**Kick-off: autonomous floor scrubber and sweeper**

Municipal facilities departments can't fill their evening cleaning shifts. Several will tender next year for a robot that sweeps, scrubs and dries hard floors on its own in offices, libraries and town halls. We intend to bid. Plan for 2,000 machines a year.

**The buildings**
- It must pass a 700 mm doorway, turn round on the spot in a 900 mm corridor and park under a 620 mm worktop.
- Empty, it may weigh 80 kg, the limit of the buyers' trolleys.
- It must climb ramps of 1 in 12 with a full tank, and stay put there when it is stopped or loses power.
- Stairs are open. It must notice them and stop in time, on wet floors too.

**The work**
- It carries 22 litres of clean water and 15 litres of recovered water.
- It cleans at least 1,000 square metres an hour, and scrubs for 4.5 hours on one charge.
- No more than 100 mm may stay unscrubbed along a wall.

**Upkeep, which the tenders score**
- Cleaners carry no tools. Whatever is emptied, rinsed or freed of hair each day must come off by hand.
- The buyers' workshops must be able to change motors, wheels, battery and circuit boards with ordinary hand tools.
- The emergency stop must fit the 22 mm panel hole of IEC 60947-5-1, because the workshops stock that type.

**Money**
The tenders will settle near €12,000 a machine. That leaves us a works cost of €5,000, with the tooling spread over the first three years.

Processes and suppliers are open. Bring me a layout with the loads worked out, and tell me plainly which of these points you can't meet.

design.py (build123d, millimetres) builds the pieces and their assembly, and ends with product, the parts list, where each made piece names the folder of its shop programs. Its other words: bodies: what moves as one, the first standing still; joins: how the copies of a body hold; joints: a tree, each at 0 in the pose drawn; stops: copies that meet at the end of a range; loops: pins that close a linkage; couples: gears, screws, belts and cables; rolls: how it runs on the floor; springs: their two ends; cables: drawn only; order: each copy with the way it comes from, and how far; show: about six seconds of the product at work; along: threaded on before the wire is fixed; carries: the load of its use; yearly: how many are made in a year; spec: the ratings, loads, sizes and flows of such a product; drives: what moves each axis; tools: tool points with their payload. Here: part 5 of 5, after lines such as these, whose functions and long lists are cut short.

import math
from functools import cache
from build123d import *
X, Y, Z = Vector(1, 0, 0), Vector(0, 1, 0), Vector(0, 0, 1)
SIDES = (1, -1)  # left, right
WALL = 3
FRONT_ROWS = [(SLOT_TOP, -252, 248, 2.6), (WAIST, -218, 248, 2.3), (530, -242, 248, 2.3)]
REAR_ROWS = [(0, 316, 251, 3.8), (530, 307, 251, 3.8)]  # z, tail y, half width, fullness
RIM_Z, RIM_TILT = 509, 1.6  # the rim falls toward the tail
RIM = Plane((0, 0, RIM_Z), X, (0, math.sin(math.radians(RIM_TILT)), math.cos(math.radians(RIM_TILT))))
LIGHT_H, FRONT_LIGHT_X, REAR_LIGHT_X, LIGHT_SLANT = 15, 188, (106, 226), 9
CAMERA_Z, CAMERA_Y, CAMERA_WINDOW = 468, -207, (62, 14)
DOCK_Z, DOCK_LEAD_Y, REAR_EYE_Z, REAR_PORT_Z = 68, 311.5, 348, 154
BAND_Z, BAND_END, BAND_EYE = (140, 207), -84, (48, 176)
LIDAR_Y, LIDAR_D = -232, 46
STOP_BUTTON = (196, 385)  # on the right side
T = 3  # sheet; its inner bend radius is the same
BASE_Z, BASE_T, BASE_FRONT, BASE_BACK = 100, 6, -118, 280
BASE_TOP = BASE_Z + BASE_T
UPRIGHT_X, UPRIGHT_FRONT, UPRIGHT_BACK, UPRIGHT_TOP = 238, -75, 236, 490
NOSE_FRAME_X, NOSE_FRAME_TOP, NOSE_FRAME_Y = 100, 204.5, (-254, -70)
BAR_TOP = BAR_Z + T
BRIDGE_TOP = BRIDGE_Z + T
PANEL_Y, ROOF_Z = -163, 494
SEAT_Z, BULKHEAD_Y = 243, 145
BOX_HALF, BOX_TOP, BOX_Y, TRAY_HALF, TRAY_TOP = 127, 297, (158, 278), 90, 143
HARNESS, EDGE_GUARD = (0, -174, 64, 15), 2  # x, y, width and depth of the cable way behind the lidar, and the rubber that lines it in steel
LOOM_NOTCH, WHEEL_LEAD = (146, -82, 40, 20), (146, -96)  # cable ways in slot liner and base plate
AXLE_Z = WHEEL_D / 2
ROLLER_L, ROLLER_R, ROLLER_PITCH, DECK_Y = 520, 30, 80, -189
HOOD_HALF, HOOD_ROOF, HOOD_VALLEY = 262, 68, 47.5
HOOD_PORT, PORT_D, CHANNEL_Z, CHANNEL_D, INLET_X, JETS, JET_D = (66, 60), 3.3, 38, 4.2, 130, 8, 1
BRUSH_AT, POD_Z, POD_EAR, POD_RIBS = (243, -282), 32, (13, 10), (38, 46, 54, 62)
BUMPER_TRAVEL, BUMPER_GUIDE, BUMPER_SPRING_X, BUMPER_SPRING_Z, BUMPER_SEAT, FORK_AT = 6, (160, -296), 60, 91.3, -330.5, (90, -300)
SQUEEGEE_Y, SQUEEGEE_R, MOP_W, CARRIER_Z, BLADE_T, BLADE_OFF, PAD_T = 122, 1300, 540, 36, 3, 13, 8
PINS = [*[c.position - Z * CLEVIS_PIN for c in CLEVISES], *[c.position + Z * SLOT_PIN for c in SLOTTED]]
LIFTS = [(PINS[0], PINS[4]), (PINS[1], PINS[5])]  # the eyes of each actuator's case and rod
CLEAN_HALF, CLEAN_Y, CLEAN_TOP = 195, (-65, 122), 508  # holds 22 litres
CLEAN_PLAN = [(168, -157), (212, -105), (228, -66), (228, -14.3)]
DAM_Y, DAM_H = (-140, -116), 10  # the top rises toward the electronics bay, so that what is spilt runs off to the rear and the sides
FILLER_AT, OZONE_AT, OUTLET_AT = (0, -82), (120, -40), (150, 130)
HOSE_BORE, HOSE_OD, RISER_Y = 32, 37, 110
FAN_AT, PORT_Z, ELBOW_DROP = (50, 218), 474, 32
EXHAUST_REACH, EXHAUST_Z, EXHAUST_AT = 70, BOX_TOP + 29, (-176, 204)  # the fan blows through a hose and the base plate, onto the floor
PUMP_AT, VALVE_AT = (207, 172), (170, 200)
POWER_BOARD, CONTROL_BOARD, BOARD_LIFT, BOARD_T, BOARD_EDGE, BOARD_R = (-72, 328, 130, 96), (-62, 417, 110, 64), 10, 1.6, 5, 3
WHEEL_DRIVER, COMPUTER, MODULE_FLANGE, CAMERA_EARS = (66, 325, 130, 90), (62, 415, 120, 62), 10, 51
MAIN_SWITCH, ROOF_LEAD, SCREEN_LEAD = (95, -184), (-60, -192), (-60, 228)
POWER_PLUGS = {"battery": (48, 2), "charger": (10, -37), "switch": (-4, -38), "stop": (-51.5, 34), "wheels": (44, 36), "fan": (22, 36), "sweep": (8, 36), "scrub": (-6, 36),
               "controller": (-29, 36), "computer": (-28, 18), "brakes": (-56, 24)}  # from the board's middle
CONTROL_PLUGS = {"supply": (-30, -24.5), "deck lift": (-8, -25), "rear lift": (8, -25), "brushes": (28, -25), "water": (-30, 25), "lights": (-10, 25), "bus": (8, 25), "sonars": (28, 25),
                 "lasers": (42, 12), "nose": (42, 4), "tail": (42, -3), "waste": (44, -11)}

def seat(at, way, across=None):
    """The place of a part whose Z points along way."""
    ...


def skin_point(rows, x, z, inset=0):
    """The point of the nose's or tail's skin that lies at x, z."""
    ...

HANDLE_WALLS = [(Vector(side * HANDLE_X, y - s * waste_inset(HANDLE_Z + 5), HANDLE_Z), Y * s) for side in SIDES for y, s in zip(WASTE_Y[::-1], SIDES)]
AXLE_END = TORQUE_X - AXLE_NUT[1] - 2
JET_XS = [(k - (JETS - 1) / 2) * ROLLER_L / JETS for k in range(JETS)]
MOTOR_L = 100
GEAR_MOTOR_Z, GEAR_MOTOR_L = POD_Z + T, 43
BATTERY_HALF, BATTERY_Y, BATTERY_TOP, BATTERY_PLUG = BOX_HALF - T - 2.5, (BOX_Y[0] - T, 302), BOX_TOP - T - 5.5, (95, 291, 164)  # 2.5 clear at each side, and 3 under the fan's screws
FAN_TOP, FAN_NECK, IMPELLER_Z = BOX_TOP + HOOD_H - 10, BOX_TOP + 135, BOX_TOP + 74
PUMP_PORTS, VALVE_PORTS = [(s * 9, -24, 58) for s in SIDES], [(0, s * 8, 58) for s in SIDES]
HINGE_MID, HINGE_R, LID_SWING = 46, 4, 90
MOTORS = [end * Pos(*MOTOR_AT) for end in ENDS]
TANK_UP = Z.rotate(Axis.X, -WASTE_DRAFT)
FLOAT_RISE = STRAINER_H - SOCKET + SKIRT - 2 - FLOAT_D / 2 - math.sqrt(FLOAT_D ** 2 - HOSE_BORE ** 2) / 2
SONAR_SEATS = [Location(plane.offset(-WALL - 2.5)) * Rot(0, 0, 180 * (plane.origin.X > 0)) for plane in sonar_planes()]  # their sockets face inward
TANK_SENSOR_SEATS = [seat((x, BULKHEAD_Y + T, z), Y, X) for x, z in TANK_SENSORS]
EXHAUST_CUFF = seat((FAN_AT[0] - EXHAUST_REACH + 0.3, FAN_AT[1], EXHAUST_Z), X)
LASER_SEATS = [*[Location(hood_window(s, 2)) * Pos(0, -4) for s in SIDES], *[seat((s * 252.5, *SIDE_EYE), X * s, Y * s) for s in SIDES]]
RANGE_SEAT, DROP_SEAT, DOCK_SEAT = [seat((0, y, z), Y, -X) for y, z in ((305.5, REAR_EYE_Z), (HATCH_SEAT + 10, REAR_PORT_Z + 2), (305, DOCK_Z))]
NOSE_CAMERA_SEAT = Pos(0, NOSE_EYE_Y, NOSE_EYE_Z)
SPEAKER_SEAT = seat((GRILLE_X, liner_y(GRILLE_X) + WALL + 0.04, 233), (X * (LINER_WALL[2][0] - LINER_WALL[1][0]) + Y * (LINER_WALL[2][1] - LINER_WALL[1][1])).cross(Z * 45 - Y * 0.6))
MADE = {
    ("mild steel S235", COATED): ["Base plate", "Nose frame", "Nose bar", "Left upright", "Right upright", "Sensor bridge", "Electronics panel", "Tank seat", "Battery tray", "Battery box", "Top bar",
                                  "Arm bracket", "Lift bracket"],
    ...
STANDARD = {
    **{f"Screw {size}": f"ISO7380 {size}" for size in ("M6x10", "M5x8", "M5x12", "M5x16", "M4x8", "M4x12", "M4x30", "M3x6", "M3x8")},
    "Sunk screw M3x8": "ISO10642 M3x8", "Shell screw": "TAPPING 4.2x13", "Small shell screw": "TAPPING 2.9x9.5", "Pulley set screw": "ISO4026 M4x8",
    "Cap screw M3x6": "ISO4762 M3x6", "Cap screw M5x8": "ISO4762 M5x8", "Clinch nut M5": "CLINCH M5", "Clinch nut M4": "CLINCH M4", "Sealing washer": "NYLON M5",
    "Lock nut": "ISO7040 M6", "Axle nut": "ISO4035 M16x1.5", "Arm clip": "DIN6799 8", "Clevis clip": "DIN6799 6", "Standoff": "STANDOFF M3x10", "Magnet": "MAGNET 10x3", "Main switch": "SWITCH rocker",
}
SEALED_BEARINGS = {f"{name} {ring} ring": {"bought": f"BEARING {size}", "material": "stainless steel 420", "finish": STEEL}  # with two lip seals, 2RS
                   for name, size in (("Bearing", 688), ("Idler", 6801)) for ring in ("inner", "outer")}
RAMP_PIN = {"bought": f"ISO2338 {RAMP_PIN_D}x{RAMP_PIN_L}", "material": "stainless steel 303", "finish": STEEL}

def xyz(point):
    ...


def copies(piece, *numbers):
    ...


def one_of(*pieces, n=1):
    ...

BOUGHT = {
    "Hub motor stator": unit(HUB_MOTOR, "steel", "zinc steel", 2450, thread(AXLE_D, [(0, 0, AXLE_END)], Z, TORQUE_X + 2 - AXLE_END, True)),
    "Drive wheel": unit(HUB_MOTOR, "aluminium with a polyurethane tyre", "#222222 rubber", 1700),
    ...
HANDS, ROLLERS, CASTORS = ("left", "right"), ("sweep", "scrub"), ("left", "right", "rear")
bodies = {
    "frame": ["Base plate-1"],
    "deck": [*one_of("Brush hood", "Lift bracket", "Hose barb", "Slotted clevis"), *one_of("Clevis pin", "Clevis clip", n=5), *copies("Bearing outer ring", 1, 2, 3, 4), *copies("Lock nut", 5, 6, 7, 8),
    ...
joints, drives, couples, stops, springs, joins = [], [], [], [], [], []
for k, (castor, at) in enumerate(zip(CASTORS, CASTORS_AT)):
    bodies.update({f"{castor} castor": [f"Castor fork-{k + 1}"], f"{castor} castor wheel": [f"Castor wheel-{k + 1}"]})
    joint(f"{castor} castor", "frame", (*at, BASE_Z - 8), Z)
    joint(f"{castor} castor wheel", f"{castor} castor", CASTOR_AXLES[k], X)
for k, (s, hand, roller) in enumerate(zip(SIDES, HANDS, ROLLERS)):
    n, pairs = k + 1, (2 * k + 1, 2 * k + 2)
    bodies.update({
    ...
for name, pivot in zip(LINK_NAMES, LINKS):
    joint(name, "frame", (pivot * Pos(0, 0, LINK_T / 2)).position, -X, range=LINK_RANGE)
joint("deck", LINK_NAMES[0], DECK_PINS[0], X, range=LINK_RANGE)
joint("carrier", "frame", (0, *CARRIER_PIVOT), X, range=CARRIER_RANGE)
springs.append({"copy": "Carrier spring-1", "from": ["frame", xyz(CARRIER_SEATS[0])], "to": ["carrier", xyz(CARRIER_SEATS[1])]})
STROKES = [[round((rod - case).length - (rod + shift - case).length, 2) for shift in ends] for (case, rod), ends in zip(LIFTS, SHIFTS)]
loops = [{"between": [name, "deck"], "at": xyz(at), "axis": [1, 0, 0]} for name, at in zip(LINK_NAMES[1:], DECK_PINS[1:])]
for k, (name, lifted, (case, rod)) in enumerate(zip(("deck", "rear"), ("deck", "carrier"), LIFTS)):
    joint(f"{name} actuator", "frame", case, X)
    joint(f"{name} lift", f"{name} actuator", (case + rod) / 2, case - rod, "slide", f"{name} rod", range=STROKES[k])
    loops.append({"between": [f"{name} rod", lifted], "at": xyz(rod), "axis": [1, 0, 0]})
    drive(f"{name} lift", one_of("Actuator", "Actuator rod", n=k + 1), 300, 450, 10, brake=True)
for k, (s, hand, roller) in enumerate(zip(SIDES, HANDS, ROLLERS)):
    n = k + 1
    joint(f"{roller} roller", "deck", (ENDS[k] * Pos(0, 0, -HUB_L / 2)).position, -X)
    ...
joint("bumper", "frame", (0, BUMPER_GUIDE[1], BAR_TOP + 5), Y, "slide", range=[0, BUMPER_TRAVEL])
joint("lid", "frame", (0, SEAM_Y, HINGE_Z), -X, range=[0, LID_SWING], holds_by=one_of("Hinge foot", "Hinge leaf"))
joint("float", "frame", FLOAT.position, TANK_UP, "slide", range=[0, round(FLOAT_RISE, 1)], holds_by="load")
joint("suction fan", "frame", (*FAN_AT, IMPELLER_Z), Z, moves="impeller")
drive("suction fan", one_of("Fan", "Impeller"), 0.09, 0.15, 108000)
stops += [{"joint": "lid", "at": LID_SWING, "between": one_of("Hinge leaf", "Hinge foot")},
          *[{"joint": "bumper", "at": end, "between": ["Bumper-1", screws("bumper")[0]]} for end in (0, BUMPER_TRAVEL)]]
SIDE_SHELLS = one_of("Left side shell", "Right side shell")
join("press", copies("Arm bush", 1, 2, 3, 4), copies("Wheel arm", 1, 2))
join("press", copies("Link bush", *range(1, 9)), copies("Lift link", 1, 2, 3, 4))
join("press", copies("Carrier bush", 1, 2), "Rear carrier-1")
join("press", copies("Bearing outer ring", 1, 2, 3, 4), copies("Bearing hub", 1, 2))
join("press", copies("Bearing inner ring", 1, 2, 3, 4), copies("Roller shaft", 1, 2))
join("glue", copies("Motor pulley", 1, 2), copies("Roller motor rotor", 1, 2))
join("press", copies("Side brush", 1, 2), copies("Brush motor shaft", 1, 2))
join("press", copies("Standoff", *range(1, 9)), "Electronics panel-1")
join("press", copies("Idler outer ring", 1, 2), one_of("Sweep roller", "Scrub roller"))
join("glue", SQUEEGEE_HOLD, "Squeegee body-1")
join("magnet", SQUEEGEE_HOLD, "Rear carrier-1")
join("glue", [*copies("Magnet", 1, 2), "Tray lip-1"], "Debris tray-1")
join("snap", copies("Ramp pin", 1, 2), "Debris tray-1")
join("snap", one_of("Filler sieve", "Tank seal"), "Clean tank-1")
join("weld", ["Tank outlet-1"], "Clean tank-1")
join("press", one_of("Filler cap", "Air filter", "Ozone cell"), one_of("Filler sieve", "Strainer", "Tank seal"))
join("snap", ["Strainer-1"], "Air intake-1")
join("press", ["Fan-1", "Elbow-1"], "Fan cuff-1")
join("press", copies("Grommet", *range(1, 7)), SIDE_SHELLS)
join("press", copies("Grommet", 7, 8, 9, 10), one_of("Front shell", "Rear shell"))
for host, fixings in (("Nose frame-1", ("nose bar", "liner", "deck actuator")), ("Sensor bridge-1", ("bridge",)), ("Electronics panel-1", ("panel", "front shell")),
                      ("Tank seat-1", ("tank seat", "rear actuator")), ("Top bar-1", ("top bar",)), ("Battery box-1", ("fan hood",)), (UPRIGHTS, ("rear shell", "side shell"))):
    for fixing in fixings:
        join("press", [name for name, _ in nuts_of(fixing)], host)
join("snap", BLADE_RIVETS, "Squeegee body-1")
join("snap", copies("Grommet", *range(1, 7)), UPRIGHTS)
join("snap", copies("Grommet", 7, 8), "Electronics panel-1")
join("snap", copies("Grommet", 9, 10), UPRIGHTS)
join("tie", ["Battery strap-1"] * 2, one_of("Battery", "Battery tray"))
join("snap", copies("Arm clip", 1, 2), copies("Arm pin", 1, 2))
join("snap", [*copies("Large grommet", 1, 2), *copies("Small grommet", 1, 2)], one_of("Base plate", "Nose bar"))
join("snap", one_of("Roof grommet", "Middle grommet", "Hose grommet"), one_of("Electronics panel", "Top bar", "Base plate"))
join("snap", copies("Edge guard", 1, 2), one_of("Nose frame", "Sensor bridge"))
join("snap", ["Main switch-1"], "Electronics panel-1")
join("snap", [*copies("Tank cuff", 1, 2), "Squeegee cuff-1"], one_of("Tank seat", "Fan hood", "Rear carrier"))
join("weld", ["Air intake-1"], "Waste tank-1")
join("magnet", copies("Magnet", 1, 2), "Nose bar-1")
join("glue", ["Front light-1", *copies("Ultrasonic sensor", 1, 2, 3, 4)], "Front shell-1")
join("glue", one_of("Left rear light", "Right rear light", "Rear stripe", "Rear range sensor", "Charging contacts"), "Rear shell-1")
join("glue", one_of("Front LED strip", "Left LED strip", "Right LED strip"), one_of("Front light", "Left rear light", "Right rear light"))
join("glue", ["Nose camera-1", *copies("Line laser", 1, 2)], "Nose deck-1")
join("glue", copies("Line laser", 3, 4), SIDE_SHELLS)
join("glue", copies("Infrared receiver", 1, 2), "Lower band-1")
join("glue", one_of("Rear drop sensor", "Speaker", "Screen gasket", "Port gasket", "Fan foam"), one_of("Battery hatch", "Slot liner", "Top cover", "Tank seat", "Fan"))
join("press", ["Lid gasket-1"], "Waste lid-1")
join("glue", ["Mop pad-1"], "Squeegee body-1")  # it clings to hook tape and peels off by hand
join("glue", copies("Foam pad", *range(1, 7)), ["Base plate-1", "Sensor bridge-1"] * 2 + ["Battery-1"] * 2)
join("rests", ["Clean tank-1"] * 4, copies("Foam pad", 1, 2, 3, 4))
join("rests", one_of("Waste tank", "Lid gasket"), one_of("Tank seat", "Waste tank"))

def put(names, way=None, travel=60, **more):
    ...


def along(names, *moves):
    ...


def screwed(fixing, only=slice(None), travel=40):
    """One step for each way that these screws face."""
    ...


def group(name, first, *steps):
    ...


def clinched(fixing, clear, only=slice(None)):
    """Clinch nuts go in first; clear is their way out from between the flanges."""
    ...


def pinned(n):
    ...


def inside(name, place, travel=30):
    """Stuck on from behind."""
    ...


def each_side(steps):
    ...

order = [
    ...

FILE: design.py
    group("clean tank", "Clean tank-1", put("Tank outlet-1", Y), put("Tank seal-1", Z, 20), put(one_of("Filler sieve", "Ozone cell"), Z, 400), put("Filler cap-1", Z, 30)), put("@clean tank", Z, 420),
    group("tank seat", "Tank seat-1", *clinched("tank seat", -Z * 60), *clinched("rear actuator", -Y * 160), put("Clevis-2", -Z, 40), *screwed("rear actuator"),
          put(one_of("Actuator", "Actuator rod", n=2), -Z), *pinned(2), put("Tank cuff-1", Z), put("Port gasket-1", -Y)),
    put("@tank seat", Z, 480), *screwed("tank seat"), *pinned(6),
    group("fan", "Battery box-1", *clinched("fan hood", Y * 140), put(one_of("Fan", "Impeller"), Z), *screwed("fan"), put("Fan foam-1", Z), put("Fan hood-1", Z, 150), *screwed("fan hood"),
          put("Fan cuff-1", Z), put("Tank cuff-2", -X, 30)),
    put("@fan", Z, 420), *screwed("battery box"), put("Elbow-1", Z, 90), *screwed("elbow"), put(copies("Tank sensor", 1, 2), Y, 30), *screwed("tank sensor"),
    put("Emergency stop button-1", -X), put("Emergency stop contacts-1", X, 30),
    group("strainer", "Strainer-1", put("Float-1", TANK_UP, 120), put("Air intake-1", TANK_UP, 30), put("Air filter-1", -TANK_UP, 120)),
    group("waste lid", "Waste lid-1", put("Lid gasket-1", -Z, 30)),
    group("waste tank", "Waste tank-1", put("@strainer", TANK_UP, 180), put(copies("Tank handle", 1, 2), Z), *[put(f"Sealing washer-{k + 1}", way, 20) for k, (_, way) in enumerate(HANDLE_WALLS)],
          *screwed("handle"), put("@waste lid", Z, 60)),
    put("@waste tank", Z, 290),
    # The whole loom is laid and plugged into the boards before the front shell closes their bay; each shell's parts are plugged to it as the shell goes on.
    group("front shell", "Front shell-1", put("Front light-1", Z, 30), put("Front LED strip-1", Y, 30), *[inside(f"Ultrasonic sensor-{k + 1}", place) for k, place in enumerate(SONAR_SEATS)]),
    put("@front shell", -Y, 520), *screwed("front shell"),
    group("top", "Top bar-1", *clinched("top bar", -Z * 60), put("Middle grommet-1", Z, 20), put(one_of("Hinge foot", "Hinge leaf"), Z), *screwed("hinge"), put("Top cover-1", Z), *screwed("top cover"),
          put("Screen gasket-1", Z, 30), put("Display-1", Z), *screwed("display"), along("Lid-1", -Y * 4, Z * 60), *screwed("lid")),
    put("@top", Z, 80), *screwed("top bar"),
    group("rear shell", "Rear shell-1", put(one_of("Left rear light", "Right rear light"), Z, 30), put(one_of("Left LED strip", "Right LED strip"), -Y, 30),
          inside("Rear range sensor-1", RANGE_SEAT), put("Charging contacts-1", Y, 30)),
    put("@rear shell", RIM.y_dir, 180), *screwed("rear shell", travel=90), put("Rear stripe-1", Y),
    group("battery", "Battery-1", put(copies("Foam pad", 5, 6), Y, 20)), put("@battery", Y, 180), put("Battery strap-1", in_place="tied"),
    group("hatch", "Battery hatch-1", inside("Rear drop sensor-1", DROP_SEAT)), put("@hatch", Y), *screwed("hatch"),
    *each_side(lambda k: [group(f"{HANDS[k]} side", SIDE_SHELLS[k], inside(f"Line laser-{k + 3}", LASER_SEATS[k + 2])), put(f"@{HANDS[k]} side", X * SIDES[k], 90)]), *screwed("side shell"),
    *each_side(lambda k: [group(f"ramp roller {k + 1}", f"Ramp roller-{k + 1}", put(f"Ramp pin-{k + 1}", X, 30))]),
    group("tray", "Debris tray-1", put(copies("Magnet", 1, 2), Z, 20), put("Tray lip-1", Y, 20), put("@ramp roller 1", -Z, 30), put("@ramp roller 2", -Z, 30)),
    along("@tray", -Z * 4, -Y * 90), put(copies("Side brush", 1, 2), -Z, 30),
]


def lead(d, finish, *corners):
    """A cable round its corners, with bends of three diameters. A corner is a point of the frame, or (body, point)."""
    marked = [(c[0], Vector(c[1])) if isinstance(c, tuple) and isinstance(c[0], str) else ("frame", Vector(c)) for c in corners]
    ways = [(b - a).normalized() for (_, a), (_, b) in zip(marked, marked[1:])]
    through = [(*marked[0], ways[0])]
    for (body, point), before, after in zip(marked[1:], ways, ways[1:]):
        back = max(3.2 * d * math.tan(math.radians(before.get_angle(after)) / 2), 1)
        through += [(body, point - before * back, before), (body, point + after * back, after)]
    return {"d": d, "finish": finish, "through": [[body, xyz(point), xyz(way)] for body, point, way in (*through, (*marked[-1], ways[-1]))]}


def socket(x, y, z, d):
    """The last two corners of a lead that is plugged in from the front."""
    return [(x, y - 3.2 * d - 6, z), (x, y, z)]


def power_plug(name, d, pin=0):
    u, v = POWER_PLUGS[name]
    return socket(POWER_BOARD[0] + u + pin, PANEL_Y - BOARD_LIFT - BOARD_T - 8, POWER_BOARD[1] + v, d)


def control_plug(name, d, pin=0):
    u, v = CONTROL_PLUGS[name]
    return socket(CONTROL_BOARD[0] + u + pin, PANEL_Y - BOARD_LIFT - BOARD_T - 5, CONTROL_BOARD[1] + v, d)


def driver_plug(u, d):
    return socket(WHEEL_DRIVER[0] + u, PANEL_Y - T - 14, WHEEL_DRIVER[1], d)


def computer_plug(u, d):
    return socket(COMPUTER[0] + u, PANEL_Y - T - 12, COMPUTER[1], d)


def harness(x, row, z):
    """Up behind the lidar, in the rear (1) or front (-1) row, and out over the bridge."""
    y = HARNESS[1] + 3.5 * row
    return [(x, y, z), (x, y, BRIDGE_TOP + 8), (x, -208, BRIDGE_TOP + 20)]


def loom(s, x, row, z):
    """From the channel over a wheel, along the back of the liner's wall."""
    return [(s * 209, -63, z), (s * 92, -112, z), *harness(s * x, row, z)]


def riser(s, x, row, u, z):
    """From under the slot liner, through its notch."""
    return [(s * (LOOM_NOTCH[0] + u), LOOM_NOTCH[1], 170), (s * (LOOM_NOTCH[0] + u), LOOM_NOTCH[1], z), (s * 84, -106, z), *harness(s * x, row, z)]


def past_lift(x, row, z):
    """The right channel dips beside the rear actuator."""
    return [(-230.5, 160, z - 35), (-230.5, 92, z - 35), (-214, 20, z), *loom(-1, x, row, z)]


def past_links(s, x, z):
    """Through the nose frame, ahead of the lift bracket."""
    return [(s * 116, -219, z), (s * 70, -219, z), *harness(s * x, -1, z)]


def beside(place, width, depth, on):
    """Out of the socket in a wide sensor's end."""
    return [(place * Pos(width / 2 + u, 0, -depth / 2)).position for u in (-3, on)]


def sonar_lead(k):
    place = SONAR_SEATS[k]
    return lead(2.5, SIGNAL, *beside(place, 60, 12, 6), (math.copysign(92, place.position.X), -208, place.position.Z + 6), *control_plug("sonars", 2.5, 3 - 2 * k))


def behind(place, depth, on):
    return [(place * Pos(0, 0, -depth)).position, (place * Pos(0, 0, -depth - on)).position]


def strip_point(rows, x):
    return skin_point(rows, x, RIM_Z - LIGHT_H / 2 - (rows[0][1] - math.copysign(45, rows[0][1])) * math.tan(math.radians(RIM_TILT)), WALL + 1.6)


# Rails. Battery 25.6 V, fused at 40 A, over 6 mm2 to the power board, where the charging contacts (15 A) join it through their fuse, a switch and an ideal diode.
#   Drives, 25.6 V, 32 A when all work at their rating (the mean of a run is about 9 A), behind the stop relay:
#     wheel driver, fused at 25 A -> both hub motors with their Hall sensors and encoders; fan 8 A; sweep and scrub motor 4 A each, with their own drivers;
#     controller 4 A -> two bridges for the lift actuators, switches for the side brushes, the pump and the valve. Encoder, speed and brake cores run in each motor's cable.
#   Stop button, first contact: the relay's coil. The controller precharges the drives' rail and closes the relay; after a stop it stays open until it is started again on the screen.
#   Stop button, second contact: 25.6 V 0.6 A to the wheel driver's brake outputs and safe torque off input. Without it, or with the main switch off, springs apply both brakes.
#   25.6 V 2 A through the main switch: the stop circuit, the controller, and by its switches the LED strips and the ozone cell.
#   5 V 1 A from the controller: ultrasonic sensors, line lasers, infrared receivers, bumper, rear and tank sensors, encoders.
#   12 V 3 A and 5 V 2 A from the power board: the computer, which feeds touch screen, lidar, cameras and speaker; CAN joins computer, controller and wheel driver.
POWER, SIGNAL, WATER = "black rubber", "#70757a plastic", "#bcd9e8 plastic"
PUMP_IN, PUMP_OUT = [Vector(*PUMP_AT, BASE_TOP) + Vector(p) for p in PUMP_PORTS[::-1]]
VALVE_IN, VALVE_OUT = [Vector(*VALVE_AT, BASE_TOP) + Vector(p) for p in VALVE_PORTS]
DECK_CASE = seat(LIFTS[0][0], LIFTS[0][1] - LIFTS[0][0], X)
TANK_PLUGS = [(place * Pos(0, 0, 11)).position for place in TANK_SENSOR_SEATS]
EXHAUST_BEND = 68
cables = [
    *[lead(5, colour, Vector(BATTERY_PLUG) + Z * u, (144, BATTERY_PLUG[1], BATTERY_PLUG[2] + u), (148, 232, z), (209, 150, z), *loom(1, x, 1, z), *power_plug("battery", 5, pin))
      for colour, u, z, x, pin in (("red rubber", -4, 214, 2.5, -3.6), (POWER, 4, 219.2, 7.7, 3.6))],
    lead(6, POWER, (10, 296, DOCK_Z), (30, 282, DOCK_Z), (140, 289, 76), (156, 287, 150), (160, 222, 225), (209, 170, 225), *loom(1, 13.4, 1, 225), (-62, -222, 284), *power_plug("charger", 6)[1:]),
    lead(6, POWER, (FAN_AT[0] + 46, FAN_AT[1], BOX_TOP + 10.5), (170, FAN_AT[1], BOX_TOP + 10.5), (209, 195, 231.2), *loom(1, 19.6, 1, 231.2), *power_plug("fan", 6)),
    lead(4, "yellow rubber", (39 - UPRIGHT_X, STOP_BUTTON[0], STOP_BUTTON[1] - 19), (39 - UPRIGHT_X, STOP_BUTTON[0], 240), *past_lift(7.2, 1, 219), (-96, -208, 300), *power_plug("stop", 4)),
    lead(4, POWER, (*MAIN_SWITCH, ROOF_Z - 17), (*MAIN_SWITCH, 462), (60, -204, 446), (0, -212, 360), *power_plug("switch", 4)),
    lead(7, POWER, *power_plug("wheels", 7)[::-1], *driver_plug(-34, 7)),
    lead(3, "yellow rubber", *power_plug("brakes", 3)[::-1], (-20, -210, 345), *driver_plug(-24, 3)),
    lead(4, POWER, *power_plug("controller", 4)[::-1], *control_plug("supply", 4)),
    lead(4, POWER, *power_plug("computer", 4)[::-1], *computer_plug(-34, 4)),
    lead(3, SIGNAL, *control_plug("bus", 3, 2)[::-1], *computer_plug(-24, 3)),
    lead(3, SIGNAL, *control_plug("bus", 3, -2)[::-1], (0, -204, 380), *driver_plug(-16, 3)),
    *[c for s, hand, roller in zip(SIDES, HANDS, ROLLERS) for c in (
        lead(7, POWER, (f"{hand} arm", (s * AXLE_END, 0, AXLE_Z)), (f"{hand} arm", (s * 122, 0, AXLE_Z)), (s * 128, -45, 72), (s * WHEEL_LEAD[0], WHEEL_LEAD[1], 76),
             *riser(s, 26.5, 1, -10, 224), *driver_plug(14 + 12 * s, 7)),
        lead(5.5, POWER, ("deck", (s * (HOOD_HALF - MOTOR_L), DECK_Y, MOTORS[0].position.Z)), ("deck", (s * 142, DECK_Y, MOTORS[0].position.Z)), ("deck", (s * 146, DECK_Y + 8, 112)), (s * 160, -100, 124),
             *riser(s, 26, -1, 0, 232), *power_plug(roller, 5.5)),
        lead(3.5, POWER, (s * BRUSH_AT[0], BRUSH_AT[1], GEAR_MOTOR_Z + GEAR_MOTOR_L), (s * BRUSH_AT[0], BRUSH_AT[1], 95), (s * 200, -258, 102), (s * 150, -230, 132),
             *past_links(s, 21.3, 172), *control_plug("brushes", 3.5, 4 * s)),
        lead(2.5, SIGNAL, *behind(LASER_SEATS[(1 - s) // 2], 5, 11), (s * 110, -220, 177), *past_links(s, 18.2, 177)[1:], *control_plug("lasers", 2.5, s)),
        lead(2.5, SIGNAL, *behind(LASER_SEATS[2 + (1 - s) // 2], 5, 17), (s * 205, -82, 190), (s * (LOOM_NOTCH[0] + 10), LOOM_NOTCH[1], 190), *riser(s, 15.6, -1, 10, 240)[1:], *control_plug("lasers", 2.5, 3 * s)),
        lead(2.5, SIGNAL, (s * BAND_EYE[0], -266, BAND_EYE[1]), (s * BAND_EYE[0], -230, BAND_EYE[1]), *harness(s * 13, -1, BAND_EYE[1]), *control_plug("nose", 2.5, s)),
        lead(2.5, SIGNAL, (s * (FORK_AT[0] - 4.5), FORK_AT[1] + 4, BAR_TOP + 7), (s * (FORK_AT[0] - 4.5), -284, BAR_TOP + 9), (s * 70, -280, 105), (s * 36, -280, 112), (s * 30, -240, 150),
             *harness(s * 10.4, -1, 170), *control_plug("nose", 2.5, 3 * s)))],
    lead(4, POWER, ("deck actuator", (DECK_CASE * Pos(0, 14, 60)).position), ("deck actuator", (DECK_CASE * Pos(-4, 26, 70)).position),
         *harness(-7, -1, 182), *control_plug("deck lift", 4)),
    lead(4, POWER, ("rear actuator", PINS[1] - Y * 14 - Z * 40), ("rear actuator", PINS[1] - Y * 32 - Z * 40), (-209, 40, 214), *loom(-1, 3, 1, 214), *control_plug("rear lift", 4)),
    lead(3, POWER, (PUMP_AT[0], PUMP_AT[1] + 22, BASE_TOP + 39), (PUMP_AT[0] + 8, PUMP_AT[1] + 22, 236), (209, 120, 236), *loom(1, 7.5, -1, 236), *control_plug("water", 3, -4)),
    lead(3, POWER, (VALVE_AT[0] - 9, VALVE_AT[1] + 10, BASE_TOP + 44), (VALVE_AT[0] - 9, VALVE_AT[1] + 10, 239.2), (209, 140, 239.2), *loom(1, 4.4, -1, 239.2), *control_plug("water", 3)),
    lead(3, POWER, (OZONE_AT[0] - 15, OZONE_AT[1], CLEAN_TOP + 3.5), (70, -100, CLEAN_TOP + 4),
         *[(x, y, CLEAN_TOP + DAM_H + 2.5) for x, y in ((40, DAM_Y[0] + 2), (ROOF_LEAD[0] - 2, -160), (ROOF_LEAD[0] - 2, ROOF_LEAD[1]))], (ROOF_LEAD[0] - 2, ROOF_LEAD[1], 470), *control_plug("water", 3, 4)),
    lead(2.5, POWER, strip_point(FRONT_ROWS, -50), (ROOF_LEAD[0] + 2, ROOF_LEAD[1], 511), (ROOF_LEAD[0] + 2, ROOF_LEAD[1], 470), *control_plug("lights", 2.5, 2)),
    lead(2.5, POWER, strip_point(REAR_ROWS, -150), (-150, 280, 482), (-170, 250, 420), (-165, 165, 400), (-205, 165, 250), *past_lift(15.8, 1, 227.5), *control_plug("lights", 2.5, -2)),
    lead(2.5, POWER, strip_point(REAR_ROWS, -125), (-110, 290, 488), (110, 290, 488), strip_point(REAR_ROWS, 125)),
    *[sonar_lead(k) for k in range(4)],
    lead(2.5, SIGNAL, *beside(RANGE_SEAT, 66, 12, 8), (-110, 290, REAR_EYE_Z), (-150, 250, 370), (-170, 176, 360), (-207, 178, 250), *past_lift(18.5, 1, 230.2), *control_plug("tail", 2.5, 2)),
    lead(2.5, SIGNAL, *beside(DROP_SEAT, 58, 6, 8), (-130, 304, REAR_PORT_Z + 2), (-160, 270, 165), (-175, 229, 180), (-215, 226, 190), *past_lift(21.2, 1, 233), *control_plug("tail", 2.5, -2)),
    lead(2.5, SIGNAL, *[p + X * 2.5 + Y * out for p, outs in zip(TANK_PLUGS, ((0, 16), (16, 0))) for out in outs]),
    lead(2.5, SIGNAL, *[TANK_PLUGS[1] - X * 2.5 + Y * out for out in (0, 16)], (-150, 160, 340), (-200, 156, 255), *past_lift(18.5, 0, 235.7), *control_plug("waste", 2.5)),
    lead(5, SIGNAL, (*SCREEN_LEAD, 519), (*SCREEN_LEAD, 450), (-150, 172, 410), (-212, 172, 260), *past_lift(11.9, 1, 223.6), *computer_plug(-12, 5)),
    lead(3.5, SIGNAL, (0, LIDAR_Y + 28, NOSE_FRAME_TOP), (0, LIDAR_Y + 28, 186), *harness(0.8, -1, 186), *computer_plug(-2, 3.5)),
    lead(3.5, SIGNAL, (NOSE_CAMERA_SEAT * Pos(0, 5.3, -7.5)).position, (0, -291, 94), (0, -272, 116), (-3, -245, 150), *harness(-3, -1, 174), *computer_plug(6, 3.5)),
    lead(3.5, SIGNAL, (45, -196, CAMERA_Z), (74, -198, CAMERA_Z), *computer_plug(14, 3.5)),

    *[lead(1.4, colour, *behind(SPEAKER_SEAT * Pos(3 * s, 0), 5.5, 8), (60, -130, 246 + s), *harness(23.6, 1 + s / 4, 246 + s), *computer_plug(22 + s, 1.4)) for s, colour in zip(SIDES, ("red rubber", POWER))],
    lead(7, WATER, (OUTLET_AT[0], CLEAN_Y[1] + 17, OUTLET_AT[1]), (OUTLET_AT[0], 164, OUTLET_AT[1]), (OUTLET_AT[0], 164, VALVE_IN.Z + 38), VALVE_IN + Z * 38, VALVE_IN),
    lead(7, WATER, VALVE_OUT, VALVE_OUT + Z * 26, PUMP_IN + Z * 26, PUMP_IN),
    lead(7, WATER, PUMP_OUT, PUMP_OUT + Z * 36, (220, -50, 198), (196, -104, 190), (INLET_X, -124, 170), ("deck", (INLET_X, DECK_Y, 120)), ("deck", (INLET_X, DECK_Y, 65.5))),
    # the suction hose, which shortens as the tool lifts
    {"d": HOSE_OD + 1, "finish": "#2c2c2c rubber", "through": [["carrier", [0, SQUEEGEE_Y, CARRIER_Z + T + 25], [0, 0, 1]], ["frame", [0, RISER_Y, SEAT_Z - 25], [0, 0, 1]]]},
    # the exhaust hose
    {"d": HOSE_OD + 1, "finish": "#2c2c2c rubber", "through": [["frame", xyz(at), xyz(way)] for at, way in (
        (EXHAUST_CUFF.position - X * 25, -X), ((EXHAUST_AT[0] + EXHAUST_BEND, FAN_AT[1] - 4, EXHAUST_Z), (-X - Y / 10).normalized()), ((*EXHAUST_AT, EXHAUST_Z - EXHAUST_BEND), -Z), ((*EXHAUST_AT, BASE_Z - 6), -Z))]},
]

product = {
    "name": "Autonomous floor scrubber robot",
    "yearly": 2000,
    "pieces": {**{name: {"folder": name.lower().replace(" ", "_"), "material": material, "finish": finish} for (material, finish), names in MADE.items() for name in names},
               **{name: {"bought": size} for name, size in STANDARD.items()}, **SEALED_BEARINGS, "Ramp pin": RAMP_PIN, **BOUGHT},
    "bodies": bodies, "joins": joins, "joints": joints, "stops": stops, "loops": loops, "couples": couples, "springs": springs, "drives": drives,
    "rolls": {"along": [0, -1, 0], "wheels": [*[[f"{hand} wheel", f"Drive wheel-{k + 1}"] for k, hand in enumerate(HANDS)], *[[f"{end} castor wheel", f"Castor wheel-{k + 1}"] for k, end in enumerate(CASTORS)]]},
    "cables": cables,
    "order": order,
    "show": [{"light": True, "seconds": 0.3},
             {"move": {"roll": 400, "sweep roller": 1440, "scrub roller": 1440, "left side brush": 1080, "right side brush": 1080, "suction fan": 3600}, "seconds": 2.4, "steady": True},
             {"move": {"deck lift": STROKES[0][1], "rear lift": STROKES[1][1]}, "seconds": 1.2},
             {"move": {"roll": 0}, "seconds": 1.2},
             {"move": {"lid": LID_SWING}, "seconds": 1.2}],
    "tools": [{"on": "Clean tank-1", "at": [0, CLEAN_PLAN[-1][1], 304], "payload_kg": 22}],  # its payload is the water
    "carries": [{"on": ["Clean tank-1"], "newtons": 216}, {"on": ["Waste tank-1"], "newtons": 147}],
    "spec": {"size": [650, 580, 550], "grams": 70000, "volts": 25.6, "watts": 220, "run_hours": 4.5,
             "flows": [{"of": "water", "bar": 0.5, "in": [INLET_X, DECK_Y, HOOD_VALLEY + 16], "out": [JET_XS[-1], DECK_Y, CHANNEL_Z - 4.5], "bore": JET_D},
                       {"of": "air", "bar": 0.1, "in": [0, RISER_Y, SEAT_Z - 20], "out": [*FAN_AT, FAN_NECK - 10], "open": {"float": 0}, "shut": {"float": round(FLOAT_RISE, 1)}}]},
}
